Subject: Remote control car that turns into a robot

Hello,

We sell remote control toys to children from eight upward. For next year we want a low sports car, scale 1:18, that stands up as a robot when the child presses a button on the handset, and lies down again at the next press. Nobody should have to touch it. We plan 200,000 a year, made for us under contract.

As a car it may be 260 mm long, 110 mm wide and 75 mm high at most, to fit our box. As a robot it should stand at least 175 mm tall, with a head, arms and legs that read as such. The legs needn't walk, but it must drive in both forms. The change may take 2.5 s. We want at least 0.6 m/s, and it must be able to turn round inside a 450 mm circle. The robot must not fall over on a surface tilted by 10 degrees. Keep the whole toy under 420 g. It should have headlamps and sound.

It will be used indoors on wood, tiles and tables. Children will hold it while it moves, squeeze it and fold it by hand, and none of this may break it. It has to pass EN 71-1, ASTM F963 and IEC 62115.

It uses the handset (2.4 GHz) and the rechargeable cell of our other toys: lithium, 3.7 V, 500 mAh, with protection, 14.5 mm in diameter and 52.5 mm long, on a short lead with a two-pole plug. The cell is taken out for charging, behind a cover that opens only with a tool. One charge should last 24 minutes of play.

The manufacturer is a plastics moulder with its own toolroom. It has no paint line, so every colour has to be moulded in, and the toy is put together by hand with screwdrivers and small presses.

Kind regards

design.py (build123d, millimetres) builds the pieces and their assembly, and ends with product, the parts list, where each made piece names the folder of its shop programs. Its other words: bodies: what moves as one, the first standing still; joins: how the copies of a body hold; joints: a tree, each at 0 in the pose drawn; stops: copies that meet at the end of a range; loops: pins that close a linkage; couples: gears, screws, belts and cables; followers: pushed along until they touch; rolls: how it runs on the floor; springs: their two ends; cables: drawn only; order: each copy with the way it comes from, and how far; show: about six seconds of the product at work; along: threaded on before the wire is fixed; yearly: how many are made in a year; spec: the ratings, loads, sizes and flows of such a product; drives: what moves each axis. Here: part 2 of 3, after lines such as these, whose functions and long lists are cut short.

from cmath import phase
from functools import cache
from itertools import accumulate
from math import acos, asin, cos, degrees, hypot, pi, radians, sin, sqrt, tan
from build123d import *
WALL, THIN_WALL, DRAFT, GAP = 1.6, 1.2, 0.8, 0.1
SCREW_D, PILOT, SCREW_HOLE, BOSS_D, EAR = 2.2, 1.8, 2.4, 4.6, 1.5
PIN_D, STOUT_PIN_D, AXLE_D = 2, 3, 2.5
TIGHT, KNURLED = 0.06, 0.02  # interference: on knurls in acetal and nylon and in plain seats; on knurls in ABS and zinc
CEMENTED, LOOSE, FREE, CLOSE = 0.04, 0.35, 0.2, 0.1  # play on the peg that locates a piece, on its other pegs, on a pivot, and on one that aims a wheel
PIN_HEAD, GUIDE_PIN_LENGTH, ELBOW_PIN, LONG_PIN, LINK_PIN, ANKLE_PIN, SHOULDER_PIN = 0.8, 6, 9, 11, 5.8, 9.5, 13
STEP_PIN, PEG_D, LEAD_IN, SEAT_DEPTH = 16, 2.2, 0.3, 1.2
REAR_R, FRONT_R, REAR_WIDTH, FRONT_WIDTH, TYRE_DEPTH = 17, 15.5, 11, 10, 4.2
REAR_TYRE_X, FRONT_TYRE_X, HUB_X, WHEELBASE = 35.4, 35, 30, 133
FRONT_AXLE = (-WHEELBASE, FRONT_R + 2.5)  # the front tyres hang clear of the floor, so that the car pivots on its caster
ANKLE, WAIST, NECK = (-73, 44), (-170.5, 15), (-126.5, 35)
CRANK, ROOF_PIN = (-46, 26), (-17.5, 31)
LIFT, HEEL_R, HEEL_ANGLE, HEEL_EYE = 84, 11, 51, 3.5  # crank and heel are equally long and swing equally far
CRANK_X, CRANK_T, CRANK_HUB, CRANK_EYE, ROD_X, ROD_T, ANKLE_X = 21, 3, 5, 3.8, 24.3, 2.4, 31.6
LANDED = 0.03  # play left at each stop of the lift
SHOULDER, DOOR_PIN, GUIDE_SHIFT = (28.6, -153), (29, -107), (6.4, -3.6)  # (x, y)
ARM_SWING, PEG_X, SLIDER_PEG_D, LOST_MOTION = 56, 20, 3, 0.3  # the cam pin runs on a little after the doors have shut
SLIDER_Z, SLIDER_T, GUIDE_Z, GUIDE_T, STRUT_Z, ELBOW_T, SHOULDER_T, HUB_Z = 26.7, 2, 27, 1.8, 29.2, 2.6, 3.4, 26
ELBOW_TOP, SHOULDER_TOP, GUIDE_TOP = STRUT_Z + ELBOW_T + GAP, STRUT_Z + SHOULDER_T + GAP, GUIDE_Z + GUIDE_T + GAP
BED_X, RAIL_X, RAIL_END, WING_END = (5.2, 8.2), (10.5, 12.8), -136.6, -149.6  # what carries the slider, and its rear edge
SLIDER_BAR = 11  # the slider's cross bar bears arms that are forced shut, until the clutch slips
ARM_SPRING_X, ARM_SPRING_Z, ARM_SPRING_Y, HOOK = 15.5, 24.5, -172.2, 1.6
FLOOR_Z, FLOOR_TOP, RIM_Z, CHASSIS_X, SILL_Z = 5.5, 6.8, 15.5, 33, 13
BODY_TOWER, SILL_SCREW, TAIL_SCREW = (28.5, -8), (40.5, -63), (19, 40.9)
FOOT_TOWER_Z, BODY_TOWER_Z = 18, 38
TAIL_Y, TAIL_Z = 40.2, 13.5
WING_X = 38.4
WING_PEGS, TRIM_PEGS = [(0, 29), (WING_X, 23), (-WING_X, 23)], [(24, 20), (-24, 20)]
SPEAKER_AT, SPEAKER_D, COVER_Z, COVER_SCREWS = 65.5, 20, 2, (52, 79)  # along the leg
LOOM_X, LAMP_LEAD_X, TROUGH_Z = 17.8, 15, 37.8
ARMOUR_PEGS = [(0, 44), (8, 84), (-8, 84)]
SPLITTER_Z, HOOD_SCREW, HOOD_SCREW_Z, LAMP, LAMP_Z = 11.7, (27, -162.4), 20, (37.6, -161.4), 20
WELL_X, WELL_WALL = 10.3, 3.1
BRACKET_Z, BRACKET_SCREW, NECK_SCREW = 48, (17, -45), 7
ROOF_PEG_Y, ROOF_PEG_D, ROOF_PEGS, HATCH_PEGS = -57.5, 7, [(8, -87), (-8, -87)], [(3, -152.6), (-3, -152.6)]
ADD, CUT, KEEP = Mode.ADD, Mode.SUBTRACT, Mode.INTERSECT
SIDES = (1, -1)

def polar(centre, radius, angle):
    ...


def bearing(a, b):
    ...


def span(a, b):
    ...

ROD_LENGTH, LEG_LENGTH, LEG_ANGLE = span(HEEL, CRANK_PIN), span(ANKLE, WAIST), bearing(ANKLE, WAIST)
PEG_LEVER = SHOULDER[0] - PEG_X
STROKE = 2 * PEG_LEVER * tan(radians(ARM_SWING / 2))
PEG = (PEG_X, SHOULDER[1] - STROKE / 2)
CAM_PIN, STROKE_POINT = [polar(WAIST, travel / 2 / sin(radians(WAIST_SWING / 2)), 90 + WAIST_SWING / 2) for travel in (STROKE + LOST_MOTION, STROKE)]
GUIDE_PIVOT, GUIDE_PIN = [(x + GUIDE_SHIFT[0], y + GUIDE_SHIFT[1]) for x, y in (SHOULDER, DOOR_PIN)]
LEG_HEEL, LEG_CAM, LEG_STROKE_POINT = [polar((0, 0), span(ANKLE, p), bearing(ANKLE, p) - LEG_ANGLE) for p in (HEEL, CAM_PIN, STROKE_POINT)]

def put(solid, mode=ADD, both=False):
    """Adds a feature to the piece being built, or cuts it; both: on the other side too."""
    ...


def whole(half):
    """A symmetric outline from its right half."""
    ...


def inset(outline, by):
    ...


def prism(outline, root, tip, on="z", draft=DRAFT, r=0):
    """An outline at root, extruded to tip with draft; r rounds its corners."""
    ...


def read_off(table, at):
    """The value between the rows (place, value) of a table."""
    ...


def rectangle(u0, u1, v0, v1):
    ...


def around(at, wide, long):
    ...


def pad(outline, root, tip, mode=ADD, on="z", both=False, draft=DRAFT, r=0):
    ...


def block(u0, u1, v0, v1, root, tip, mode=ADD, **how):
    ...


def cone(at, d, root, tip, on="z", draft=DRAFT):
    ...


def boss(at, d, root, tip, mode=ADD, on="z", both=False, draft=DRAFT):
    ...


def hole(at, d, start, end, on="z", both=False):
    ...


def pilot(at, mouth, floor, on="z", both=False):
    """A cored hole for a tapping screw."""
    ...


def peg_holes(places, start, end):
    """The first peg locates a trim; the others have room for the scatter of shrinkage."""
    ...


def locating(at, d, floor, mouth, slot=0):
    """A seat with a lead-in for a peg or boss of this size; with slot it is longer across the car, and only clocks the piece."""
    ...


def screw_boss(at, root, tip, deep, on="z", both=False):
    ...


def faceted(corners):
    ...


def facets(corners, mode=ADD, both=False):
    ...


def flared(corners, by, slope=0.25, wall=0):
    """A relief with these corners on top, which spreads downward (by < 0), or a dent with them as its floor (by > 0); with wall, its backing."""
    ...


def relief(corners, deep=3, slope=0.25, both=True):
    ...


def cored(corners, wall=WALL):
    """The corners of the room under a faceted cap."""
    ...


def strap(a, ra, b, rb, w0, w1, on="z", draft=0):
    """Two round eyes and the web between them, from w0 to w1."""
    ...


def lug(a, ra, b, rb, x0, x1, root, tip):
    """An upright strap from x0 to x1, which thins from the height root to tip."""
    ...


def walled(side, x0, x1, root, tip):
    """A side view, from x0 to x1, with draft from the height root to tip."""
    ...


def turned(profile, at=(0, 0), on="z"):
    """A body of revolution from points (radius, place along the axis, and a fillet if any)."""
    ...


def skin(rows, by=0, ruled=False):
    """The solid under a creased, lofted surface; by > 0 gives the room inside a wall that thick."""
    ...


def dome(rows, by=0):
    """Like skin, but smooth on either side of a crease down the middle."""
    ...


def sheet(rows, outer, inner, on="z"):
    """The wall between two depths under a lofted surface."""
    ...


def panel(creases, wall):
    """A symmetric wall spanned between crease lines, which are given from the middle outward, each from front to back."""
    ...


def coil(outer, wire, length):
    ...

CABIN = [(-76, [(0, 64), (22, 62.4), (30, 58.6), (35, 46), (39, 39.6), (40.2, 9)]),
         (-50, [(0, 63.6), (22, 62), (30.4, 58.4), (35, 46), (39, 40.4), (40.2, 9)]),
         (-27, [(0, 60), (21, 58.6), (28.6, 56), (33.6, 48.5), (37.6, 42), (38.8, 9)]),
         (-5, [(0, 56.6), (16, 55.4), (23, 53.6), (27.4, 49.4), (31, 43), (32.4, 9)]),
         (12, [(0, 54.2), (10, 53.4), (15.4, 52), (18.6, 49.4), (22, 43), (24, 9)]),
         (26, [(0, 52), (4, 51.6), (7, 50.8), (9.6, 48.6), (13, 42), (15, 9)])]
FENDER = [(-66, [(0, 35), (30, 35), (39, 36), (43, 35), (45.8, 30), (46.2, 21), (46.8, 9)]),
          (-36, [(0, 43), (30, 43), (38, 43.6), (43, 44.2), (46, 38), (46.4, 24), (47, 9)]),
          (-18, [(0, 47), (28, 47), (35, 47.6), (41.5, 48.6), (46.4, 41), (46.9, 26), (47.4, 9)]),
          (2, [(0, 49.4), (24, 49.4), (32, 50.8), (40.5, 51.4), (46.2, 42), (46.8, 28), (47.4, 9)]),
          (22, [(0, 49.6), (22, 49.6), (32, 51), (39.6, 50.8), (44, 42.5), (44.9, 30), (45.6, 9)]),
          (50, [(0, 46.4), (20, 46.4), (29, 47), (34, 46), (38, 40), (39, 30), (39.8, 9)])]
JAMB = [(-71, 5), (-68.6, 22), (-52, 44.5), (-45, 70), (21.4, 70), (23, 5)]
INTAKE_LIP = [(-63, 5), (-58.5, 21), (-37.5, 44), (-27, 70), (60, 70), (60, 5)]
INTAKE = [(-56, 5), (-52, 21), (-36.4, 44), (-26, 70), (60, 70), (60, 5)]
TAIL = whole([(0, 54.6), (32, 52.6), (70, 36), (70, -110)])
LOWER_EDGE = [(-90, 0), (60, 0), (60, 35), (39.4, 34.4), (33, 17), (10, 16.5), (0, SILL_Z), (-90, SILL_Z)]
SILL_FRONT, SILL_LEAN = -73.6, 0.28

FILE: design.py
SILL, SKIRT = [[(x, y + lean * (z - SILL_Z), z) for y, lean in ((SILL_FRONT, SILL_LEAN), (-18, -0.02)) for x, z in section] for section in
               (((34.4, 12), (45.7, 12), (44.8, 19), (42.4, 21.6), (34.6, 22)), ((44.4, 12), (47.7, 12), (47.5, 14.4), (44.5, 16.6)))]
SIDE_SCOOP = [(31.2, -40, 53), (34, -39, 50.4), (33, -33, 50.2), (30.6, -34, 52.4)]
FENDER_VENT = [(37.6, -7.6, 50.2), (39.6, -7, 50.2), (35.2, 5, 50), (38.8, 5, 50)]
TAIL_LAMP = [(31.6, 42.6, 43), (36.6, 40.8, 37.4), (38.4, 40, 37.4), (37.4, 46, 37.4)]
COCKPIT_X, DECK_X, DECK_Z, ROOF_END = 28.2, 19.6, 45.2, -27


def inner_deck(wall=0):
    """The red floor and sloping wall that show when the roof is up."""
    low, back = 41 - wall, ROOF_END + 1.6 + 4 * wall
    side = [(-52 + wall, low), (-51.8 + wall, DECK_Z - wall), (-35 + wall / 2, DECK_Z - wall), (ROOF_END + 0.4 + 1.2 * wall, 58.4 - wall / 2), (back, 58.4 - wall / 2), (back - 0.3, low)]
    return walled(side, wall - DECK_X, DECK_X - wall, low, 60)


@cache
def make_rear_body():
    mouth = walled([(-70, 21.2), *INTAKE[1:3], (-36, 50), (-70, 50)], 38, 43.6, 50, 20)
    with BuildPart() as body:
        put(skin(CABIN) & prism(JAMB, -50, 50, "x", 0))
        put(skin(FENDER) & (prism(INTAKE_LIP, -50, 50, "x", 0) - mouth - mouth.mirror(Plane.YZ)) & prism(TAIL, 5, 56, draft=14))
        facets(SILL, both=True)
        facets(SKIRT, both=True)
        relief([(34.2, -69.6, 24), (36.2, -69.6, 24), (34.2, -57, 42.8), (35.4, -57, 42.6), (34.2, -53, 43.2), (35.4, -53, 43), (35.2, -60, 24)], 3, 0.12)  # door post
        facets([(39.2, -67.4, 23), (41, -66, 23), (37.6, -56.4, 39.6), (40.4, -51, 39.6), (38.4, -50, 40), (38.6, -67.6, 21), (41.1, -66.2, 21), (41, -49.6, 21), (38.2, -49.6, 21)], both=True)
        facets([(43, 20.6, 16), (46, 20.6, 16), (43.2, 21, 30), (45.6, 21, 30), (44.9, 42, 16), (40, 42, 16), (44.2, 39.4, 34.8), (40, 40.6, 34.8), (42, 30.2, 42.6)], both=True)  # bumper cheek
        relief(whole([(0.7, -25.4, 61), (0.6, 21.4, 61)]), 10, 0.06, False)  # fin
        relief(whole([(3.6, -25, 60.6), (1.2, 8, 56)]), 3, 0.7, False)
        for y, z, x0, x1 in ((-20, 59, 10, 20.5), (-10, 57.6, 8, 18), (-1, 56.2, 6, 15), (8, 55, 4, 11)):  # louvres
            relief([(x0, y + 7, z + 0.8), (x1, y + 3, z + 0.2), (x0, y - 1, z - 0.3), (x1, y - 3.6, z - 0.9)], 3.2, 0.15)
        relief([(27, -26, 57.2), (24.6, -26, 58.2), (21.4, -5, 55), (14.6, 12, 53), (15.6, 12, 52.6), (23, -5, 54.4)], 2, 0.4)  # buttress
        # hollow underneath, with walls behind the scoops
        room = skin(CABIN, WALL) & prism(inset(JAMB, WALL), -50, 50, "x", 0)
        flank = skin(FENDER, WALL) & prism(inset(INTAKE, WALL), -50, 50, "x", 0) & prism(inset(TAIL, WALL + 0.3), 5, 56, draft=14)
        for inside, dent in ((room, SIDE_SCOOP), (flank, FENDER_VENT)):
            backing = flared(dent, 9, wall=THIN_WALL)
            put(inside - backing - backing.mirror(Plane.YZ), CUT)
            put(flared(dent, 9), CUT, both=True)
        facets(cored(SILL) + [(30, y, z) for y in (-69, -22) for z in (10, 20)], CUT, both=True)
        # lower edge, wheel arches, the opening for the tail panel, tail lamps and the badge on the sill
        pad(LOWER_EDGE, -50, 50, CUT, "x", draft=0)
        put(strap((0, REAR_R + 1), 21, (0, 0), 22.4, 30, 50, "x"), CUT, both=True)
        pad(whole([(29, 41.6), (34, 33)]), 36, 52, CUT, "y", draft=0)
        put(flared(TAIL_LAMP, 6, 0.04), CUT, both=True)
        for x, y in ((34.4, 42.5), (36.2, 41.7)):  # bars in the lamp
            facets([(x + way * (0.45 + (42 - z) * 0.02), y + dy, z) for way in SIDES for dy, z in ((-1.6, 42), (-0.7, 42), (0.1, 37.3), (-1.3, 37.3))], both=True)
        put(flared([(4, 44.2, 43), (29, 42.6, 43), (4, 48, 43), (29, 48, 43)], 5, 0.04), CUT, both=True)
        put(flared([(x, SILL_FRONT + SILL_LEAN * (z - SILL_Z) + dy, z) for x, z in ((40, 14.8), (42, 14.8), (42.8, 17), (42, 19.4), (40, 19.4), (39.2, 17)) for dy in (0.24, -1)], 0.2, 0.1), CUT, both=True)
        # cockpit, and the inner deck between the slots for the cranks
        pad(whole([(33.4, -90), (33.4, -57), (COCKPIT_X, -54), (COCKPIT_X, ROOF_END)]), 8, 70, CUT, draft=-0.55)
        put(inner_deck() - inner_deck(WALL))
        for x in (6, 14):
            pad(around((x, -47), 5, 6.4), DECK_Z + GAP, DECK_Z - 0.5, CUT, both=True, draft=25)
        facets([(DECK_X + way * (0.5 + (z - 36) * 0.01), y, z) for y, z in ((-25.9, 36), (-26.2, 57.6), (-5, 53.4), (-5.4, 36)) for way in SIDES], both=True)
        # bosses for four screws from below, sockets for wing and trim
        screw_boss(SILL_SCREW, 21, RIM_Z, 5.2, both=True)
        put(cone(BODY_TOWER, BOSS_D + 0.4, 52, BODY_TOWER_Z) & faceted([(x, y, z) for y in (-12, -4) for x, z in ((25, 30), (25, 51.4), (32, 48.6), (32, 30))]), both=True)
        pilot(BODY_TOWER, BODY_TOWER_Z, 46.4, both=True)
        for pegs in (WING_PEGS, TRIM_PEGS):
            peg_holes(pegs, 47, 54)
    return body.part


@cache
def make_deck_trim():
    outline = whole([(0, 22.6), (11.8, 22.6), (19.2, 12), (28.9, -4), (35.2, -20), (38.6, -34), (42, -34), (38.4, -19), (32.6, 0), (32.6, 24), (27, 39), (0, 41.6)])
    with BuildPart() as trim:
        put(skin(FENDER, -GAP - THIN_WALL))
        relief([(4, 38.6, 51.4), (4, 36.6, 51.6), (24, 36, 51.4), (30.6, 23, 53), (23, 34.4, 51.6)], 2.6, 0.9)  # rear lip
        relief([(8, 27, 52), (16, 25, 52), (29.6, 3, 52.4), (29.4, 6, 52.6)], 2.4, 1)
        put(skin(FENDER, -GAP), CUT)
        pad(outline, 38, 56, KEEP)
        for at in TRIM_PEGS:
            boss(at, PEG_D, 50.4, 47.2, draft=0)
        block(-1.9, 1.9, 20, 36.6, 56, 45, CUT, draft=0)
    return trim.part


BLADE = [(0, 35, 46), (10, 36, 45.4), (14, 34.8, 46.2), (WING_X, 30.6, 42)]  # x, leading and trailing edge
END_PLATE = [(18.6, 50), (29.2, 58.8), (33, 63.4), (45, 63), (45.4, 62), (38.8, 54.6), (25.4, 48.6)]
PYLON = [(22.6, 49), (22.8, 61), (33, 63), (42, 67), (44.6, 61.4), (36, 57), (35.4, 48)]


def wing_plate(side, x, thick):
    """An upright plate, which thins above and below the plane of the blade."""
    halves = [faceted([(x + way * (thick / 2 - dz * 0.025), y, 58.8 + (y - 31) * 0.2 + up * dz) for y in (10, 50) for way in SIDES for dz in (0, 16)]) for up in SIDES]
    return prism(side, x - 3, x + 3, "x", 0) & (halves[0] + halves[1])


@cache
def make_wing():
    blade = Solid.make_loft([Wire.make_polygon([(x, front, 58.2), (x, front + 0.5, 59.6), (x, back - 0.3, 62.4), (x, back, 61.2), (x, front + 4, 58.3)])
                             for x, front, back in whole(BLADE[::-1])], True)
    with BuildPart() as wing:
        put(blade)
        for x in range(4, 37, 2):  # fine ribs
            front, back = [read_off([(row[0], row[k]) for row in BLADE], x) for k in (1, 2)]
            relief([(x + way * 0.3, y, z) for y, z in ((front + 1.2, 59.95), (back - 1, 62.35)) for way in SIDES], 0.5, 0.5)
        put(wing_plate(END_PLATE, WING_X, 2.8), both=True)
        put(wing_plate(PYLON, 0, 2.8))
        put(skin(FENDER, -GAP), CUT)
        for at in WING_PEGS:
            boss(at, PEG_D, 51.4, 48 if at[0] else 47.2, draft=0)
    return wing.part


EXHAUST = whole([(5.6, 22), (8, 17), (6, 11)])


@cache
def make_tail_panel():
    face, back = TAIL_Y + 1.4, TAIL_Y
    plate = whole([(28.4, 41.2), (38.6, 22), (36.2, 15.4), (27, TAIL_Z)])
    with BuildPart() as tail:
        pad(plate, back, face, on="y")
        pad([(36.4, 15.6), (38.4, 22), (32.6, 33), (31.4, 32.4), (37, 22), (35.2, 16.4)], back + GAP, 36.4, on="y", both=True)  # side returns
        pad(whole([(28.2, 41), (37.4, 23.6), (30, 20), (21, 23.6)]), face, 44.8, on="y", draft=2)  # frame of the grille
        pad(whole([(26.6, 39.6), (34, 24.2), (30, 22.2), (21, 25.4)]), 45, face, CUT, "y", draft=2)
        for x, high in ((14.6, 23.8), (24, 22.8)):  # diffuser
            facets([(x + way * half, y, z) for y, half, zs in ((back, 0.8, (10.4, high + 0.4)), (45.8, 0.55, (12, 17)), (44.6, 0.65, (high,))) for z in zs for way in SIDES], both=True)
        pad(EXHAUST, back, 45.6, on="y")
        pad(inset(EXHAUST, THIN_WALL), 45.7, face, CUT, "y")
        block(-0.6, 0.6, 11.6, 21.6, face, 45, on="y")
        for tip in SIDES:
            block(TAIL_SCREW[0] - 2.2, TAIL_SCREW[0] + 2.2, TAIL_Z, TAIL_Z + 6.8, TAIL_SCREW[1], TAIL_SCREW[1] + tip * 2.3, on="y", both=True, draft=0)
        pilot(TAIL_SCREW, TAIL_Z, TAIL_Z + 5.8, both=True)
    return tail.part


# ======================================================================== Leg: y runs from the ankle to the waist, z to the front
LEG = [(-6, [(0, 2.6), (6, 2.6), (16.4, 2.6), (22, 2.6), (24, 1), (24.4, -3)]),
       (-2.5, [(0, 4.6), (6, 4.6), (16.4, 4.6), (22, 4.6), (24.1, 2.5), (24.6, -4.6)]),
       (8, [(0, 3.4), (6, 3.4), (16.4, 3.4), (24, 3.4), (26.6, 0.6), (27.3, -7)]),
       (15, [(0, 3.4), (6, 3.4), (16.4, 3.4), (24.2, 3.4), (26.7, 0.6), (27.6, -16.6)]),
       (28, [(0, 5), (6, 5), (14, 4.2), (24, 3.4), (26.6, 0.4), (27.5, -15)]),
       (35, [(0, 10.6), (6, 8.8), (12, 5.6), (20, 4.2), (25.2, 0.8), (26.1, -13.6)]),
       (45, [(0, 11.6), (6, 10), (12, 6.8), (19, 3.8), (24.4, 0.8), (25.3, -10)]),
       (54, [(0, 11.2), (6, 10.3), (12, 8.2), (19, 4.6), (23.8, 1), (24.8, -7)]),
       (62, [(0, 9.8), (6, 8.7), (12, 6), (19, 2.8), (23.4, 0), (24.4, -6.6)]),
       (74, [(0, 11), (6, 9.6), (12, 6.4), (19, 2.4), (23.4, 0), (24.4, -6)]),
       (89, [(0, 8.2), (6, 7.1), (12, 5), (19, 2.1), (23, 0), (24, -3.8)]),
       (95, [(0, 4.6), (6, 3.9), (12, 2.6), (17, 1.2), (21.5, -0.4), (22.5, -3)])]
LEG_PLAN = whole([(0, 92.6), (30, 92.6), (30, -4.8), (15.3, -4.8), (15.1, 8), (13.6, 16), (12.6, 28), (8.6, 40), (0, 41)])
FLANK_RIBS = [*((16 + 2.2 * k, 17.3 + 2.2 * k) for k in range(6)), (30, 34), (38, 43), (48, 52), (66, 73), (79, 86)]
WAIST_LUG = (8.5, 11.5)
LEAD_FORKS = [(-16, 46, 4.6), (-LAMP_LEAD_X, 70, 4.6), (LAMP_LEAD_X, 87, 3.3)]  # x, y and the height of their roots


def flank(y):
    """Shoulder and rim (x, z) of the leg's side wall at y."""
    return [[read_off([(at, section[k][axis]) for at, section in LEG], y) for axis in (0, 1)] for k in (-2, -1)]


@cache
def make_leg():
    with BuildPart() as leg:
        put(skin(LEG, 0, True) & prism(LEG_PLAN, -17.5, 14))
        for y, z, x in ((3.6, 4.1, 22.4), (10.4, 3.6, 24), (17.2, 3.6, 24.4), (24, 4, 24.2)):  # shin plates
            relief([(17.4, y - 2.4, z + 0.9), (x, y - 2.4, z + 0.9), (17, y + 2.8, z + 0.2), (x, y + 2.8, z + 0.2)], 2.4, 0.5)
        relief([(25.4, 29, 3.4), (24.2, 29, 4.2), (20.4, 45, 4), (21.6, 45, 3.4)], 2, 0.2)  # thigh bar
        relief([(6.8, 59.2, 10), (6.8, 60.8, 9.8), (11, 58.6, 8.2), (11.2, 60.2, 7.9)], 2, 0.2)  # studs and ridges beside the belly
        relief([(10.4, 65.4, 7.5), (19.4, 65.6, 3.1), (19, 69.4, 3)], 1.4, 0.6)
        for ends in FLANK_RIBS:
            facets([corner for y, lean in zip(ends, SIDES) for (x0, z0), (x1, z1) in [flank(y)] for corner in
                    ((x0 - 0.7, y + 0.2 * lean, z0), (x0 + 0.5, y + 0.3 * lean, z0 - 1), (x1 - 0.7, y, z1 + 0.2), (x1 + 0.55, y + 0.1 * lean, z1 + 0.2))], both=True)
        put(skin(LEG, WALL, True) & prism(inset(LEG_PLAN, WALL), -19, 14), CUT)
        # ankle with its heel, waist lugs and the ear that works the slider
        put(lug((1, 0), 3.7, LEG_HEEL, HEEL_EYE, CRANK_X - GAP, CRANK_X + CRANK_T + 0.2, 4, -11), both=True)
        put(lug((0, 0), 3.2, (0, -2.6), 3.3, 23.3, 28.3, -6, 4), both=True)
        put(prism(rectangle(CRANK_X - GAP, 27, -4, 4.7), 5, -0.4) & skin(LEG, WALL / 2, True), both=True)
        hole((0, 0), STOUT_PIN_D - KNURLED, ANKLE_X - ANKLE_PIN, 29, "x", both=True)
        hole(LEG_HEEL, STOUT_PIN_D - KNURLED, 20, 25, "x", both=True)
        put(lug((93.8, 0.4), 2.6, (LEG_LENGTH, 0), 3.2, *WAIST_LUG, 4, -4), both=True)
        for eye in (LEG_CAM, (LEG_LENGTH, 0)):
            put(lug((94.1, 1.4), 2.9, eye, 2.5, -1.6, 1.6, 5, -9))
        put(lug(LEG_CAM, 2.4, (LEG_LENGTH, 0), 2.4, -1.6, 1.6, 5, -9))
        hole((LEG_LENGTH, 0), PIN_D + CLOSE, -2, 12, "x")  # the waist pin runs right through, and is tight in the right lug
        hole((LEG_LENGTH, 0), PIN_D - KNURLED, -12, -8, "x")
        put(walled([(92, -3), (92, 5.4), (80.6, 8.8), (80.6, COVER_Z + 0.2), (82.6, COVER_Z + 0.2)], -0.85, 0.85, 9, -4))  # carries the ear on into the shell
        hole(LEG_CAM, PIN_D - KNURLED, -2, 2, "x")
        # notches for the leads at ankle and waist, a wall that keeps them in the shin, and forks that hold them
        pad(around((-LOOM_X, -4.2), 2, 3), -6, 1, CUT)
        pad(around((-LOOM_X - 1.6, 13), THIN_WALL, 30), 3.2, -2.6)
        for x, y, root in LEAD_FORKS:
            for way in SIDES:
                put(prism(around((x + way * 1.3, y), THIN_WALL, 2), root, -1.6) & skin(LEG, WALL / 2, True))
        pad(around((LAMP_LEAD_X, 91.8), 2.4, 2.6), -6, -0.2, CUT, both=True)
        # speaker seat, bosses for the cover, holes for the armour
        put((cone((0, SPEAKER_AT), SPEAKER_D + 2.8, 11, COVER_Z) - cone((0, SPEAKER_AT), SPEAKER_D - 2, COVER_Z - 1, 12)) & skin(LEG, WALL / 2, True))
        boss((0, SPEAKER_AT), SPEAKER_D + 0.3, COVER_Z, COVER_Z + 3.4, CUT)
        pad(around((-7.6, SPEAKER_AT - 7.6), 4, 4), COVER_Z, COVER_Z + 2.4, CUT)
        for y, root in zip(COVER_SCREWS, (10.1, 9.2)):
            screw_boss((0, y), root, COVER_Z, 5.9)
        peg_holes(ARMOUR_PEGS, 0, 12)
    return leg.part


@cache
def make_leg_cover():
    with BuildPart() as cover:
        with BuildSketch(Plane.XY.offset(COVER_Z - THIN_WALL)):
            with Locations((0, SPEAKER_AT)):
                RectangleRounded(25, 33, 5)
                with PolarLocations(5.5, 8):
                    Circle(1, mode=CUT)
                Circle(1, mode=CUT)
            with Locations(*((0, y) for y in COVER_SCREWS)):
                Circle(SCREW_HOLE / 2, mode=CUT)
        extrude(amount=THIN_WALL)
    return cover.part


ARMOUR = [(y, list(zip((0, 5, 12, 19, 28), heights))) for y, heights in (
    (26, (10, 9, 6.4, 5.6, 4.6)), (35, (12.4, 11, 7.5, 6, 3.4)), (45, (13.2, 12, 8.6, 5.6, 1.8)), (54, (13, 12.3, 10, 6.6, 2.4)), (62, (11.8, 10.9, 7.9, 4.7, 0.4)),
    (70, (12.6, 11.6, 8.2, 4.4, -0.6)), (79, (12.4, 11.2, 8, 4.2, -0.4)), (89, (10, 9.2, 6.8, 3.9, 0.4)), (97, (5.6, 5, 3.6, 1.8, -1)))]
ARMOUR_PLATES = [  # how far each stands proud, and its outline on one side
    (1.7, [(0, 89), (2, 89.4), (7, 93.4), (4, 94.8), (0, 94.8)]),  # collar
    (0.8, [(0, 78.6), (6.4, 81.6), (13, 86), (13.4, 90.4), (0, 90.6)]),  # breast
    (0.3, [(0, 68), (5.4, 69), (7, 75), (7, 83), (0, 80)]),
    (0.2, [(6, 74), (15, 75.6), (16.8, 82), (12.6, 87), (6, 82.4)]),
    (0.5, [(12.4, 90.2), (20, 90.6), (25.6, 88.6), (16.4, 80.8), (12.4, 85)]),  # shoulder points
    (0.9, [(0, 64.8), (6.4, 65.6), (5.2, 69.8), (0, 68.8)]),  # raised border
    (1, [(6.2, 65.8), (8.9, 72.6), (6.8, 75), (4.8, 69.6)]),
    (0.9, [(8.4, 72.4), (16, 74.4), (14.8, 76.8), (6.4, 75.2)]),
    (0.8, [(15.6, 74.5), (18.2, 81.8), (16.2, 82.4), (14, 76.4)]),
    (0, [(0, 58), (5, 58.4), (5.8, 66), (0, 66)]),  # waist
    (1.2, [(0, 46), (1.7, 46), (1.6, 59.2), (0, 59.2)]),  # buckle
    (1.1, [(1.2, 46.1), (5, 46.3), (4.8, 58.8), (1.1, 59)]),
    (0.5, [(4.4, 46.6), (17.6, 50.6), (17.4, 54.2), (4.4, 55.6)]),  # belt
    (0.1, [(3.8, 42.8), (10, 42.4), (24, 53.2), (17, 52), (3.8, 47.4)]),
    (0.7, [(10.8, 53.6), (18.2, 53.4), (18.6, 63.4), (12.6, 61.6)]),  # wings of the belt
    (1, [(17.8, 51.6), (26.4, 54.6), (25.4, 62.8), (18.1, 63.7)]),
    (0.8, [(0, 33.4), (1.8, 34), (4.2, 45.4), (0, 46.6)]),  # apron
    (0, [(1.2, 34.4), (3.6, 35), (7.6, 43.4), (3, 46)]),
    (0, [(14, 28.4), (23.8, 29.2), (17.8, 48.6), (10, 43.2)]),  # thigh, with ribs
    *((0.8, [(x - 2.8, y), (x + 2.4, y + 0.4), (x + 1.6, y + 3), (x - 3.5, y + 2.6)]) for x, y in ((17.4, 30), (16.5, 33.4), (15.6, 36.8), (14.7, 40.2)))]
BEVEL = 0.6


def armour_plate(proud, outline):
    """A bevelled plate on the armour's surface; one that starts at x = 0 lies across the middle."""
    outline = outline if outline[0][0] else whole(outline)
    heights = [proud + read_off([(at, read_off(section, abs(x))) for at, section in ARMOUR], y) for x, y in outline]
    return faceted([(*p, z - drop) for ring, drop in ((inset(outline, BEVEL), 0), (outline, BEVEL), (inset(outline, -0.12), 2.9 + proud / 2))
                    for p, z in zip(ring, heights)])


@cache
def make_armour():
    with BuildPart() as armour:
        for proud, outline in ARMOUR_PLATES:
            put(armour_plate(proud, outline), both=outline[0][0] > 0)
        put(skin(LEG, -GAP, True), CUT)
        for at, root in zip(ARMOUR_PEGS, (12.4, 8.4, 8.4)):
            boss(at, PEG_D, root, root - 3.2, draft=0)
    return armour.part


# ======================================================================== Chest
HOOD = [[(0, -186, 19.6), (0, -181.6, 25), (0, -175, 31.4), (0, -163.6, 37), (0, -150.5, 42.2), (0, -139, 45.6)],
        [(8.4, -184.6, 19.6), (8.8, -180, 25.2), (10.6, -173.5, 31.8), (12.6, -163, 37.4), (12.8, -149.5, 42.8), (11.6, -136.2, 45.4)],
        [(20, -177.6, 20.6), (20, -173.4, 26.4), (20.6, -167.6, 31.6), (22, -158.6, 36.8), (23, -144.5, 41.8), (24, -130, 45)],
        [(31.6, -173.6, 17.6), (31.2, -168, 27), (30.4, -162.6, 32.4), (29.6, -154, 36.8), (30, -141, 41.6), (32, -125.8, 44.8)],
        [(35.6, -173.6, 17.6), (35, -169.4, 27.4), (34.6, -163.6, 34), (35, -155, 39.4), (36, -141, 44), (37.7, -122.3, 45.6)],
        [(39.2, -171, 17.6), (39.2, -167, 26.8), (39.4, -161.4, 32.8), (40, -153, 38), (40.6, -141, 42.6), (40.6, -124.6, 44.6)],
        [(42, -168, 17.6), (42.6, -164, 25), (43.4, -159, 29.8), (44.4, -151.5, 33.8), (44.6, -141, 38), (44, -126, 40.4)],
        [(43, -166.4, 15), (44.4, -162.6, 15), (45.8, -158, 15), (47.4, -151, 15), (47.6, -140, 15), (47.4, -126, 15)]]
HOOD_ARCH = [(-176, 10), (-176, 18.4), (-168.6, 18.6), (-168, 21.6), (-162.6, 26.4), (-157.6, 20), (-153.4, 20), (-151.8, 26), (-147.4, 33.8), (-139, 39), (-130, 42.6), (-120, 44), (-120, 10)]
LIP = [(0, -182.6, 24), (4.8, -181.8, 24.2), (9, -180.4, 25), (21, -172.6, 26.8), (33.2, -166.6, 30.4)]  # the top edge of the mouth
HEAD_WELL = whole([(0, -164.6), (8.2, -164), (WELL_X, -162), (WELL_X, -120)])
HOLD_DOWN = SLIDER_Z + SLIDER_T + FREE
WELL_SIDE = [(-162.6, 36.2), (-149, 42), (-137, 44.6), (-124.2, 38), (-122.8, 35), (-124.2, 31.8), (RAIL_END, SLIDER_Z - GAP),
             (RAIL_END - 2, SLIDER_Z - GAP), (RAIL_END - 2.1, HOLD_DOWN), (-162.4, HOLD_DOWN)]
HOOD_VENT = [(14.6, -166.4, 34.4), (16, -163.4, 34), (23, -156.4, 35.4), (28.4, -152.6, 37.2), (22.4, -160.4, 34.4)]
LENS = [(37.4, -170), (40.6, -167), (42, -159), (42.6, -148), (42.2, -140), (40.2, -140.4), (37.6, -150), (36.2, -162)]
GRILLE_BAR = [(0, -187.4, 19.6), (13, -184.6, 19.8), (34, -171.4, 21.4)]  # its leading edge

@cache
def make_hood():
    shell = panel(HOOD, WALL)
    with BuildPart() as hood:
        put(shell)
        put(shell.translate((0.15, -0.1, 0.5)) & prism(LENS, 22, 46), both=True)
        for ends in zip(LIP, LIP[1:]):
            facets([(x + spread, y + dy, z + dz) for (x, y, z), spread in zip(ends, (-0.2, 0.2)) for dy, dz in ((0, 0), (-0.2, 3), (-12, 3), (-12, -14), (1.8, -14), (1.6, -2.4))], CUT, both=True)
        # cheeks of the fangs, the grille's bar and its two posts
        facets([(x + (z - 18) * 0.012, y, z) for x in (32.9, 34.7) for y, z in ((-172.8, 18), (-168.6, 27), (-164.2, 32), (-164.4, 18))], both=True)
        for ends in zip(GRILLE_BAR, GRILLE_BAR[1:]):
            facets([(x, y + dy, z + dz) for x, y, z in ends for dy, dz in ((0, -0.8), (0.3, 0.4), (3, 1), (3.2, -0.6))], both=True)
        facets([(8.2, -180.8, 24.2), (10.2, -179.6, 24.4), (8.2, -180.2, 23), (10.4, -179, 23.4), (8.6, -182.2, 19.8), (12.6, -185.6, 19.6), (14.6, -185, 19.6), (14.2, -180.6, 19.8)], both=True)
        facets([(12.4, -185.6, 19.7), (14.6, -185, 19.7), (14.3, -181, 19.7), (12.6, -181.4, 19.7), (13.6, -186.4, 16.6), (15, -186.2, 16.6), (14.2, -181.6, 16.8), (13, -181.8, 16.8)], both=True)
        pad(HOOD_ARCH, 31, 50, CUT, "x", both=True, draft=0)
        # vents beside the crests
        put(flared(HOOD_VENT, 6, wall=THIN_WALL) & shell.translate((0, 0, -1.4)), both=True)
        put(flared(HOOD_VENT, 6), CUT, both=True)
        # the well for the head; its walls carry the upper roof hinge, stand on the frame's rails, and hold the slider down on them
        put(walled(WELL_SIDE, WELL_X - 1, WELL_X + WELL_WALL + 0.2, 47, 20), both=True)
        pad(HEAD_WELL, SLIDER_Z - 1, 50, CUT, draft=-0.55)
        put(flared([(x, y, z) for y, z in ((-163, 36.2), (-150, 41.6)) for x in (WELL_X, -WELL_X)], 2, 0.8), CUT)  # the hatch's seat
        put(flared([(x, y, 35.9) for x in (2.6, -2.6) for y in (-165.4, -163)], 2, 0.5), CUT)
        hole(NECK, STOUT_PIN_D - KNURLED, 9, 14, "x", both=True)
        # ribs that stand on the slider's bed and hold its bar down, posts that keep the arms' pins in, bosses for two screws
        put(walled([(-176.6, SLIDER_Z - GAP), (-176.7, 28.4), (-175.1, 30.4), (-165.4, 35.4), (-165.6, HOLD_DOWN), (-174.3, HOLD_DOWN), (-174.4, SLIDER_Z - GAP)], 6, 7.3, 36, 26), both=True)
        for at, root, head in ((SHOULDER, 36.2, SHOULDER_TOP), (GUIDE_PIVOT, 37.4, GUIDE_TOP)):
            boss(at, 2.2, root, head + PIN_HEAD + 0.3, both=True)
        put(cone(HOOD_SCREW, BOSS_D + 0.4, 36, HOOD_SCREW_Z) & faceted([(x, y, z) for x, dz in ((24, 1), (30, -0.6)) for y, z in ((-166, 10), (-166, 29.9 + dz), (-159, 34.5 + dz), (-159, 10))]), both=True)
        pilot(HOOD_SCREW, HOOD_SCREW_Z, 30, both=True)
    return hood.part


SPLITTER = whole([(0, -187), (13.6, -185), (16.6, -188.4), (44.4, -169), (48.6, -157.6), (37.4, -153.8), (32, -149.4), (25.4, -149.4), (25.4, -154.6), (26.4, -156.6), (26.2, -158), (22.4, -168.4), (19, -172),
                  (WAIST_LUG[1] + 1.4, -174.6), (8.2, -174.6), (8.2, -167), (5.2, -167), (5.2, -175), (0, -175)])
GRILLE = [(0, -180, 22.8), (8, -179.1, 23.2), (20, -172.4, 24.6), (32.6, -165.2, 27)]  # the black wall behind the bar, with its height
FENDER_X = 32.3  # the inner face of the front fender
WINGLET = [(44.2, -168.6, 13), (48.4, -157.8, 13), (44.6, -166.6, 21.4), (45.6, -163, 25), (47.2, -160.4, 22), (48.1, -158, 19)]


@cache
def make_chest_frame():
    floor = SPLITTER_Z + 1.5
    with BuildPart() as frame:
        pad(SPLITTER, SPLITTER_Z, floor)
        facets([(x - inward * (2 - (z - 13) * 0.075), y, z) for x, y, z in WINGLET for inward in (0, 1)], both=True)
        relief([(27, -178.6, 14.6), (36, -173.4, 15.8), (35.6, -172.6, 15.8), (26.6, -177.6, 14.6)], 2.8, 0.2)  # canards
        facets([(33.4, -168.8, floor - GAP), (43.6, -168.8, floor - GAP), (33.4, -166.4, floor - GAP), (44.6, -166, floor - GAP),
                (33.6, -168.4, 17.4), (43.6, -168.2, 17.4), (33.6, -166.8, 17.4), (44.2, -166.6, 17.4)], both=True)
        for ends in zip(GRILLE, GRILLE[1:]):
            facets([(x - inward * (x > 30), y + dy, z) for x, y, high in ends for inward, dy, z in ((0, -1, floor), (0, 0.8, floor), (0.2, -0.5, high), (0.2, 0.55, high))], both=True)
        # waist lugs, which are also the slider's bed, and the rails that carry it on to the end of its stroke
        bed = SLIDER_Z - GAP
        put(walled([(-177, floor), (-176.6, bed), (-157.1, bed), (-157, 23), (-163.4, 23), (-167, floor)], *BED_X, 12, 28), both=True)
        block(BED_X[1] - 1, RAIL_X[1] - 1, -163, -157.2, 23, bed, both=True)
        put(walled([(-163.2, 23), (-163.1, bed), (RAIL_END, bed), (RAIL_END + 0.05, 25), (-152, 23)], *RAIL_X, 23, 28), both=True)
        # posts for the arm springs, and buffers that the springs pull the doors against
        block(ARM_SPRING_X - HOOK / 2 - 0.2, ARM_SPRING_X + HOOK / 2 + 0.2, -175, ARM_SPRING_Y + 0.15, SPLITTER_Z, ARM_SPRING_Z - 0.3, both=True)
        boss((ARM_SPRING_X, ARM_SPRING_Y - HOOK / 2), HOOK - GAP, ARM_SPRING_Z - 1, ARM_SPRING_Z + 1.5, both=True)
        block(FENDER_X - 2.8, FENDER_X - LANDED, SHOULDER[1] + 1.6, -144, SPLITTER_Z, 19, both=True, draft=0.55)
        # towers for the arms, the hood's screws and the lamps
        boss(SHOULDER, 6.6, floor, HUB_Z - GAP, both=True)
        boss(GUIDE_PIVOT, 4.8, floor, GUIDE_Z - GAP, both=True)
        for a, b, half, top in ((SHOULDER, GUIDE_PIVOT, 1.3, HUB_Z - 0.5), (SHOULDER, HOOD_SCREW, 1, HOOD_SCREW_Z - 0.3), (GUIDE_PIVOT, LAMP, 1.2, LAMP_Z - 0.3)):  # webs
            pad([polar(end, half, bearing(a, b) + turn) for end, turn in ((a, 90), (a, -90), (b, -90), (b, 90))], floor, top, both=True)
        for at, d, tip in ((SHOULDER, STOUT_PIN_D, SHOULDER_TOP - SHOULDER_PIN), (GUIDE_PIVOT, PIN_D, GUIDE_TOP - GUIDE_PIN_LENGTH)):  # each pin stops on the floor of its bore
            hole(at, d - KNURLED * d / PIN_D, tip, STRUT_Z, both=True)
            boss(at, d + 0.2, SPLITTER_Z, tip - WALL, CUT, both=True)
        boss(HOOD_SCREW, 7.4, SPLITTER_Z, HOOD_SCREW_Z + SEAT_DEPTH, both=True)
        boss(HOOD_SCREW, 4.9, SPLITTER_Z, HOOD_SCREW_Z - EAR, CUT, both=True)
        hole(HOOD_SCREW, SCREW_HOLE, 12, 21, both=True)
        for side, slot in zip(SIDES, (0, FREE)):
            locating((side * HOOD_SCREW[0], HOOD_SCREW[1]), BOSS_D, HOOD_SCREW_Z, HOOD_SCREW_Z + 2, slot)
        boss(LAMP, 6, floor, LAMP_Z + 1, both=True)
        hole(LAMP, 3.8 + CEMENTED, LAMP_Z, LAMP_Z + 2, both=True)
        boss(LAMP, 3.4, SPLITTER_Z, LAMP_Z, CUT, both=True, draft=0.6)
        block(LAMP[0] - 4.4, LAMP[0] - 1, LAMP[1] - 0.9, LAMP[1] + 0.9, SPLITTER_Z, LAMP_Z - 3, CUT, both=True)  # way in for the leads
        hole(WAIST, PIN_D + CLOSE, -9, 9, "x")
        hole(WAIST, PIN_D + 2 * FREE, -30, -12, "x")  # lets the core pin, the waist pin and its punch through
    return frame.part


ARM_SPRING = (3.2, 0.35, WING_END - HOOK + STROKE - ARM_SPRING_Y)  # outside, wire, and length with the arms spread


@cache
def make_slider():
    """The cam pin pushes it back and two springs pull it forward, so a door that is pulled open by hand only stretches the springs."""
    face, top, guide = CAM_PIN[0] + PIN_D / 2 + LOST_MOTION, SLIDER_Z + SLIDER_T, WELL_X + WELL_WALL + GAP
    with BuildPart() as slider:
        pad(whole([(4.9, face), (16, face + 3), (PEG_X + 2.4, face + 12), (PEG_X + 2.4, PEG[1] + 3), (16.5, WING_END), (RAIL_X[0], WING_END),
                   (RAIL_X[0], face + SLIDER_BAR + 5), (RAIL_X[0] - 3, face + SLIDER_BAR)]), SLIDER_Z, top)
        block(guide, guide + THIN_WALL, -163, WING_END - GAP, top, top + 1.8, both=True)  # lips that run along the walls of the head's well
        paddle = [(face, SLIDER_Z), (face + 0.08, 18.2), (face + 2.2, 18.2), (face + 3.2, 22.6), (face + 9, SLIDER_Z)]
        put(walled(paddle, 1.9, 4.9, top, 18), both=True)  # paddles for the cam pin, braced against the bar
        hook = [(-HOOK, SLIDER_Z), (0.04 - HOOK, ARM_SPRING_Z - 1.6), (1, ARM_SPRING_Z - 1.6), (1, ARM_SPRING_Z - 0.6), (0, ARM_SPRING_Z - 0.6), (0, SLIDER_Z)]
        put(walled([(WING_END + y, z) for y, z in hook], ARM_SPRING_X - HOOK / 2, ARM_SPRING_X + HOOK / 2, top, 22), both=True)
        boss(PEG, SLIDER_PEG_D, top, top + 3.6, both=True, draft=0)
    return slider.part


@cache
def make_arm_spring():  # drawn without its two loops
    return coil(*ARM_SPRING)


def strut():
    """The left one."""
    slot = [polar(SHOULDER, r, 180 + ARM_SWING / 2) for r in (PEG_LEVER - 0.3, span(SHOULDER, PEG) + 0.3)]
    elbow, shoulder = STRUT_Z + ELBOW_T, STRUT_Z + SHOULDER_T
    with BuildPart() as arm:
        put(strap(SHOULDER, 3, DOOR_PIN, 2.5, STRUT_Z, elbow, draft=0.6))
        put(strap(SHOULDER, 3.1, slot[1], 3, STRUT_Z, shoulder, draft=0.6))
        put(walled([(-152, elbow), (-151.9, shoulder), (-149.6, shoulder), (-146, shoulder + 0.7), (-124, shoulder + 0.4), (-110, elbow)], 26.4, 31.2, elbow, 35))
        boss(DOOR_PIN, 4.2, STRUT_Z, GUIDE_Z, draft=0)
        boss(SHOULDER, 5.6, STRUT_Z, HUB_Z)
        for k in range(5):  # pockets between the truss ribs
            y, way = -143 + 6.2 * k, SIDES[k % 2]
            pad([(28.8 - way * 1.3, y - 3.6), (28.8 - way * 1.3, y + 3.6), (28.8 + way * 1.3, y)], shoulder + 1, STRUT_Z + 1.6, CUT)
        put(strap(slot[0], SLIDER_PEG_D / 2 + GAP, slot[1], SLIDER_PEG_D / 2 + GAP, STRUT_Z, shoulder, draft=-0.6), CUT)
        for (x, y), d, way in ((SHOULDER, STOUT_PIN_D, -1), (DOOR_PIN, PIN_D, 1)):  # the shut door pushes on it, so the play lies outside the pins
            hole((x, y + way * CLOSE / 2), d + CLOSE, HUB_Z, shoulder)
    return arm.part


def guide_link():
    """The left one; it is cranked round the strut's ends and the wheel well."""
    way = [(GUIDE_PIVOT, 2.4), ((33.6, -151.8), 1.4), ((30.2, -147), 1.5), ((30.2, -119.2), 1.5), ((33.3, -114.5), 1.4), (GUIDE_PIN, 2.4)]
    with BuildPart() as link:
        for a, b in zip(way, way[1:]):
            put(strap(*a, *b, GUIDE_Z, GUIDE_Z + GUIDE_T))
        for (x, y), way in zip((GUIDE_PIVOT, GUIDE_PIN), SIDES):  # the shut door pulls on it, so the play lies between the pins
            hole((x, y + way * CLOSE / 2), PIN_D + CLOSE, GUIDE_Z, GUIDE_TOP)
    return link.part


DOOR = [(-142, [(39.6, 40.6), (36.4, 44), (28, 44.8), (19, 45), (9, 45.2)]),
        (-122, [(39.4, 39.4), (35.2, 43.6), (27, 44.4), (18, 44.6), (9, 45)]),
        (-103, [(37, 39.2), (32.2, 43.4), (25, 43.9), (16, 43.8), (9, 44.6)]),
        (-80, [(39.4, 38.2), (34.8, 43.6), (28, 43.6), (19, 42.8), (9, 44)]),
        (-44, [(44.4, 36.4), (41, 45), (33, 43.6), (23, 42.8), (9, 44)])]
DOOR_PROFILE = [(-153.9, 6), (-150, 8.6), (-148, 10.6), (-113, 10.6), (-109.5, 12.9), (-74.3, 12.9), (-72, 22.3), (-67.6, 23.4), (-54.6, 37.4), (-48.6, 41),
                (-55, 43.2), (-55.2, 55), (-122, 55), (-124, 42.6), (-130, 42), (-138.7, 38.5), (-147, 33.4), (-151.3, 25.8), (-153, 19)]
WHEEL_HOUSE = [(0, FENDER_X), (18.1, FENDER_X, 3.4), (18.4, 43.4), (0, 43.4)]  # radius, x
FRONT_ARCH, FRONT_FENDER = (-WHEELBASE, 16), [(0, 43), (24.6, 43), (24.4, 43.6), (21, 46.9, 4), (0, 47)]
FENDER_LIP = [(23.4, 39), (24.9, 39), (24.5, 43.3), (23.2, 43.3)]
WHEEL_WELL = [(0, 36), (2.6, 36), (2.8, 33.7), (16.8, 33.7, 2), (17.1, 48), (0, 48)]
MIRROR = [(41.4, -105.4, 41.4), (41.4, -102, 41.4), (42.6, -104.6, 44.6), (42.6, -102, 44.8), (45.4, -105.6, 40.2), (45.4, -101.6, 40), (45.2, -105.8, 43),
          (49.8, -102.8, 41.8), (49.6, -101.2, 41.8), (47.4, -103.4, 44.4), (47.4, -101.4, 44.6)]


def door():
    """The left one, with front fender, wheel well and mirror."""
    with BuildPart() as side:
        put(sheet(DOOR, 0, WALL, "x") - cone(FRONT_ARCH, 48.4, 32, 43.1, "x") - prism(rectangle(-145, -126, 37, 44), 32, 43.1, "x"))
        put(turned(FRONT_FENDER, FRONT_ARCH, "x"))
        put(turned(FENDER_LIP, FRONT_ARCH, "x") & prism([(43.4, -134), (41.4, -133.6), (39.6, -127), (39.3, -120), (40.4, -117), (43.4, -112.6)], 28, 44, draft=0))
        put(turned(WHEEL_HOUSE, FRONT_AXLE, "x"))
        boss(FRONT_AXLE, 11, 32.4, 26.3, on="x")
        # the forearm that runs back from the hub, a rib above it, and ribs on the fender's front
        pad([(-129.4, 13.4), (-115.9, 13.4), (-115.2, 18), (-116.4, 24.2), (-128, 24.2)], 35.6, 31.4, on="x", draft=3)
        pad(rectangle(-128.4, -115.8, 14.6, 18.4), 31.6, 30.6, on="x", draft=20)
        put(strap((-129.4, 30.6), 0.9, (-127, 26), 0.6, FENDER_X + GAP, FENDER_X - 0.3, "x", 10))
        for z in (23.4, 25.4):
            facets([(x, -152.1 + (z - 23.4) * 0.3 + dy, z + dz) for x, dy in ((43.1, -0.6), (46.2, -0.2), (43.1, 1), (46.2, 1)) for dz in (-0.45, 0.45)])
        pad([(-65, 36.9), (-56.6, 38.8), (-56.4, 39.9), (-64.4, 38.1)], 43.7, 46, CUT, "x", draft=-10)  # handle
        facets([(46.9, -112.4, 14), (46.9, -120, 14), (46.5, -114.4, 26), (46.5, -122, 29), (43.6, -110.6, 13), (43.6, -121, 13), (43, -112.4, 33.4), (43, -126, 36)])  # blade behind the wheel
        facets([(42.8, -101, 15), (44.4, -101, 15.4), (42.4, -70, 21.6), (46, -70, 18.6), (45.9, -70, 16.4), (42.6, -70, 15)])  # ribs of the sill
        facets([(x, y, z) for y, inner in ((-114, 43.4), (-70, 42.6)) for x, z in ((inner, 10), (47.4, 10), (47.4, 14), (inner, 15.8))])
        pad(DOOR_PROFILE, 24, 52, KEEP, "x")
        put(turned(WHEEL_WELL, FRONT_AXLE, "x"), CUT)
        boss(FRONT_AXLE, 6.4, 26, HUB_X, CUT, "x")
        hole(FRONT_AXLE, PIN_D + CLOSE, 26, 37, "x")
        block(-155.2, -152, 13.6, 18.6, 45.4, 46.8, on="x")  # tab that meets the winglet
        block(-115.9, -101, 13.1, 14.5, 44, 36.6, on="x", draft=0.6)
        # mirror on its stalk
        facets([(x, -103.4 + way * half, z) for x, z, half in ((38.8, 36.2, 1.3), (41.6, 33.6, 1.26), (45.8, 41, 1.2), (42.6, 42, 1.25)) for way in SIDES])
        facets(MIRROR)
        # ribs, and the shelf that carries strut and guide link
        for y in (-103.2, -100.2):
            facets([(x, y + way * half, z) for x, z, half in ((38.6, 36.2, 0.6), (42.6, 31.4, 0.65), (42.6, 30, 0.65), (31, 30.6, 0.5), (31, 31.8, 0.5)) for way in SIDES])
        facets([(x, y, z + lean * (43 - x) * 0.01) for x, y in ((26.8, -105.4), (27.8, -104.6), (43, -104.3), (43, -113.4), (33, -113.1), (26.8, -108.6))
                for z, lean in ((GUIDE_Z - 4.2, 1), (GUIDE_Z, -1))])
        facets([(x, y, z + lean * (43 - x) * 0.012) for x, y in ((36, -105), (43, -105), (42.8, -76), (41.2, -76)) for z, lean in ((GUIDE_Z - 2.6, 1), (GUIDE_Z - 0.6, -1))])
        for at in (DOOR_PIN, GUIDE_PIN):
            hole(at, PIN_D - KNURLED, 19, 28)
    return side.part


def mirrored(left):
    with BuildPart() as right:
        add(left)
        mirror(about=Plane.YZ, mode=Mode.REPLACE)
    return right.part


@cache
def make_left_strut():
    return strut()


@cache
def make_right_strut():
    return mirrored(make_left_strut())


@cache
def make_left_guide_link():
    return guide_link()


@cache
def make_right_guide_link():
    return mirrored(make_left_guide_link())


@cache
def make_left_door():
    return door()


@cache
def make_right_door():
    return mirrored(make_left_door())


# ======================================================================== Roof and head
CANOPY = [(-141, [(0, 47.2), (12, 46.9), (24, 45.1), (35, 40.6), (38, 31)]),
          (-123, [(0, 52.4), (12, 51.8), (24, 49.9), (36, 45.6), (39.2, 35)]),
          (-107, [(0, 58), (12, 57.4), (23, 55.6), (34, 52), (39.4, 35)]),
          (-89, [(0, 62.4), (12, 61.8), (23, 60.4), (32.4, 57.2), (39.6, 35)]),
          (-68, [(0, 63.8), (12, 63.4), (23, 62.2), (32, 58.8), (39.6, 35)]),
          (-48, [(0, 62.2), (12, 61.7), (22, 60.6), (30.6, 57.8), (38.6, 35)]),
          (-24, [(0, 58.2), (12, 57.6), (21, 56.8), (28.6, 54.6), (35, 35)])]
WINDOW_LINE = [(-145, 42), (-122, 41), (-112, 39), (-103, 38.4), (-92, 38.5), (-80, 40.1), (-66, 43.9), (-54, 45.8), (-52.4, 46.2), (-48.8, 58.4), (-48.6, 70), (-145, 70)]
SCUTTLE = whole([(0, -138.6), (11.6, -138), (19, -136), (25.6, -132), (29, -126.2), (33, -123.8), (37, -121.4), (45, -121), (45, -20)])
TONGUE = [(-163.4, 35.2), (-149.5, 40), (-137, 44.4)]  # its underside, from the tip to the windscreen
HATCH = whole([(0, -163.8), (7.8, -163.4), (WELL_X - 0.5, -161.4), (WELL_X - 0.4, -150)])
NECK_LUG = (WELL_X + WELL_WALL + 0.3, WELL_X + LINK_PIN)


def tongue(low, high):
    return prism([(y, z + low) for y, z in TONGUE] + [(y, z + high) for y, z in TONGUE[::-1]], -11, 11, "x", 0)


@cache
def make_canopy():
    """Windscreen, side windows and roof lining in one, with the tongue that shuts the head's well."""
    with BuildPart() as canopy:
        put(sheet(CANOPY, 0, WALL))
        put(prism(WINDOW_LINE, -45, 45, "x", 0) + prism(rectangle(-23.6, 23.6, -60, -40.5), 45, 70), KEEP)
        pad(SCUTTLE, 30, 70, KEEP)
        put(sheet(CANOPY, 0.95, 2 * WALL) & prism([(WELL_X, -140), (28, -140), (28, -126.6), (19, -133), (WELL_X, -135)], 40, 52), CUT, both=True)  # room over the hood
        put(sheet(CANOPY, -0.3, 1) & prism(rectangle(33.8, 42, -101.6, -100.2), 38.4, 56, draft=0.55), both=True)  # pillar of the side window
        put(tongue(0, 1.3) & prism([*HATCH[:4], (WELL_X - 0.4, -135), (0.4 - WELL_X, -135), *HATCH[4:]], 34, 48))
        block(0.6 - WELL_X, WELL_X - 0.6, -138.2, -135, 44.5, 47)
        relief([(2, -135.6, 48.8), (2, -134.8, 49), (22, -129.4, 48.7), (22, -128.6, 48.9)], 1)  # wipers
        facets([(x + lean * (50 - z) * 0.01, y, z) for x, lean in zip(NECK_LUG, SIDES) for y, z in
                ((-131, 48.2), (-119, 52.2), *(polar(NECK, 3.5, -30 * k) for k in range(7)))], both=True)
        hole(NECK, STOUT_PIN_D + FREE, 12, 17, "x", both=True)
        screw_boss((0, NECK[0] - NECK_SCREW), 48.4, NECK[1], 11)
        screw_boss(BRACKET_SCREW, 60, BRACKET_Z + EAR, 9, both=True)
        hole((0, ROOF_PEG_Y), ROOF_PEG_D + CEMENTED, 60, 66)
        for at in ROOF_PEGS:
            hole(at, PEG_D + LOOSE, 30, 70)
        peg_holes(HATCH_PEGS, 30, 70)
    return canopy.part


ROOF_PLAN = whole([(0, -94), (16, -92.6), (27.6, -89.6), (30.4, -105), (33.2, -122), (36.4, -120), (33.4, -105), (31, -88), (30.5, -68), (29.2, -50), (27.8, -47.6), (27.8, ROOF_END - 0.6), (0, ROOF_END - 0.6)])


@cache
def make_roof():
    with BuildPart() as roof:
        put(skin(CANOPY, -GAP - THIN_WALL))
        relief(whole([(5, -67, 66.6), (4.2, -48, 65), (2.8, -29.6, 61.2)]), 2.4, 0.6, False)  # air scoop
        put(skin(CANOPY, -GAP), CUT)
        pad(ROOF_PLAN, 38, 70, KEEP)
        put(prism(rectangle(6.4, 30, -39.4, -38.4), 52, 66, draft=0) - skin(CANOPY, 0.15 - THIN_WALL), CUT, both=True)  # seam
        facets([(x + lean * (58 - z) * 0.014, y, z) for x, lean in ((25.9, 1), (27.3, -1)) for y, z in ((-47, 59.8), (-28.4, 56.8), (-28.6, 53.4), (-46.6, 52.6))], both=True)  # flanges
        boss((0, ROOF_PEG_Y), ROOF_PEG_D, 63.8, 60.8, draft=0)
        boss((0, ROOF_PEG_Y), ROOF_PEG_D - 3, 60.8, 63.8, CUT)
        for at in ROOF_PEGS:
            boss(at, PEG_D, 63, 60, draft=0)
    return roof.part


@cache
def make_hatch():
    with BuildPart() as hatch:
        put(tongue(1.3 + GAP, 2.5))
        pad(HATCH, 34, 48, KEEP)
        for at in HATCH_PEGS:
            boss(at, PEG_D, 40.9, 38.2, draft=0)
    return hatch.part


@cache
def make_roof_bracket():
    top = BRACKET_Z + EAR
    arm = [(-55.4, top), (-34, top), (-27, 41), *(polar(ROOF_PIN, 4.1, 45 - 30 * k) for k in range(6)), (-31, 28.6), (-48, 40), (-55, 44)]
    with BuildPart() as bracket:
        block(-25, 25, -55.2, -37, top, BRACKET_Z)
        put(prism(arm, 20, 30, "x", 0) & prism(rectangle(ROD_X - 0.15, ROD_X + 3.2, -60, 0), top, 26, draft=0.55), both=True)
        put(turned([(2.4, BRACKET_Z), (2.5, BRACKET_Z - 1), (3.6, BRACKET_Z - 1), (3.7, BRACKET_Z)], (0, -46)))
        hole(BRACKET_SCREW, SCREW_HOLE, 45, 52, both=True)
        hole(ROOF_PIN, STOUT_PIN_D + FREE, 23, 29, "x", both=True)
        hole(ROOF_PIN, STOUT_PIN_D + 2, ROD_X + ROD_T, 29, "x", both=True)
    return bracket.part


# The head's origin is the upper roof hinge; y runs to its crown, z to its face.
SKULL = [(8.4, [(0, 8.2), (2.2, 7.5), (4, 5), (5.2, -1), (5.8, -12)]),
         (12, [(0, 9), (3, 8.1), (5.6, 5.2), (7.4, -1), (8.4, -12)]),
         (17, [(0, 8.4), (3.4, 7.5), (6.2, 4.6), (8.1, -1.6), (9.2, -12)]),
         (22, [(0, 8), (3.4, 7), (6.2, 4), (8, -2), (9, -12)]),
         (26.5, [(0, 5), (2.9, 4.2), (5.2, 1.6), (6.8, -3.6), (7.8, -12)]),
         (30.6, [(0, -1.6), (1.8, -2.1), (3.2, -3.8), (4.2, -7), (5, -12)])]
HELMET_PLATES = [  # how far each stands proud, and its outline
    (0.9, whole([(0, 18.6), (1.2, 19.8), (5.6, 22), (8.2, 24.4), (6.4, 26.4), (4.6, 23.4), (1, 21.6), (1.2, 27.6), (0, 28)])),  # brow and crest
    (0.75, whole([(0, 9.9), (3.6, 10), (8.2, 11.2), (9.6, 15.4), (7.4, 15.6), (6.4, 12.6), (3.4, 11.4), (0, 11.2)])),  # jaw guard
    (0.4, whole([(0, 12), (3.6, 12.4), (5.2, 15.2), (1.6, 15.8), (0, 17)])),  # mask
    *((0.5, [(side * x, y) for x, y in outline]) for side in SIDES for outline in (((2.2, 23.4), (5, 26.8), (3.8, 29), (2, 28.4)), ((7, 17), (11, 16.4), (11, 22), (7.4, 21.6))))]
EYE = [(1.6, 17.6, 7.6), (5, 17.2, 5.6), (5.6, 18.6, 5), (2, 18.4, 7.4)]
COLLAR = whole([(5, 11.5, EAR), (5, 1, EAR), (6.4, 12, -12), (8.6, 0, -3), (9, -0.4, -12), (5, -6, -3), (5.4, -6.4, -12)])


@cache
def make_head():
    with BuildPart() as head:
        put(dome(SKULL) & prism(rectangle(-12, 12, 9.2, 30.4), -11, 14, draft=1))
        for proud, outline in HELMET_PLATES:
            put(dome(SKULL, -proud) & prism(outline, -10, 14, draft=0.6))
        put(flared(EYE, 3), CUT, both=True)
        facets(COLLAR)
        relief([(0, 2, 3.4), (0, 3, 3.4), (4, 3.6, 2.6), (4, 4.4, 2.6)], 2.4, 0.3)
        put(dome(SKULL, WALL) & prism(rectangle(-12, 12, 11, 28.6), -13, 14, draft=1), CUT)
        facets(cored(COLLAR, EAR) + [(3, 13, -13.5), (-3, 13, -13.5), (3, 13, 0), (-3, 13, 0)], CUT)
        back = [(NECK[0] - y, NECK[1] - z + GAP) for y, z in TONGUE]
        pad([*back, (7, -9.4), (-10, -8), (-10, -20), (back[0][0], -20)], -15, 15, CUT, "x", draft=0)
        hole((0, NECK_SCREW), SCREW_HOLE, -1, 2)
    return head.part


# ======================================================================== Pins and shafts
def headed_pin(d, length):
    """The head bears on z = 0."""
    with BuildPart() as pin:  # pins and shafts are knurled where they are tight, and drawn smooth
        put(turned(pin_profile(d, length)))
    return pin.part


def pin_profile(d, length):
    r, head = d / 2, d / 2 + 0.8
    return [(0, -length), (r - 0.3, -length), (r, 0.4 - length), (r, 0), (head, 0), (head, PIN_HEAD - 0.25), (head - 0.25, PIN_HEAD), (0, PIN_HEAD)]


def shaft_profile(d, start, end):
    return [(0, start), (d / 2 - 0.25, start), (d / 2, start + 0.3), (d / 2, end - 0.3), (d / 2 - 0.25, end), (0, end)]


def shaft(d, start, end):
    with BuildPart() as wire:
        put(turned(shaft_profile(d, start, end)))
    return wire.part


REAR_AXLE, WORM_SHAFT, CLUTCH_SHAFT, CAM_SHAFT = (AXLE_D, 0.3, 42.4), (PIN_D, -9, 14.45), (PIN_D, -14.2, 20.5), (PIN_D, -5, 5)
WAIST_SHAFT = (PIN_D, -WAIST_LUG[1], WAIST_LUG[1])


@cache
def make_guide_pin():
    return headed_pin(PIN_D, GUIDE_PIN_LENGTH)


@cache
def make_elbow_pin():
    return headed_pin(PIN_D, ELBOW_PIN)


@cache
def make_long_pin():
    return headed_pin(PIN_D, LONG_PIN)


@cache
def make_link_pin():
    return headed_pin(STOUT_PIN_D, LINK_PIN)


@cache
def make_ankle_pin():
    return headed_pin(STOUT_PIN_D, ANKLE_PIN)


@cache
def make_shoulder_pin():
    return headed_pin(STOUT_PIN_D, SHOULDER_PIN)


@cache
def make_waist_pin():
    return shaft(*WAIST_SHAFT)
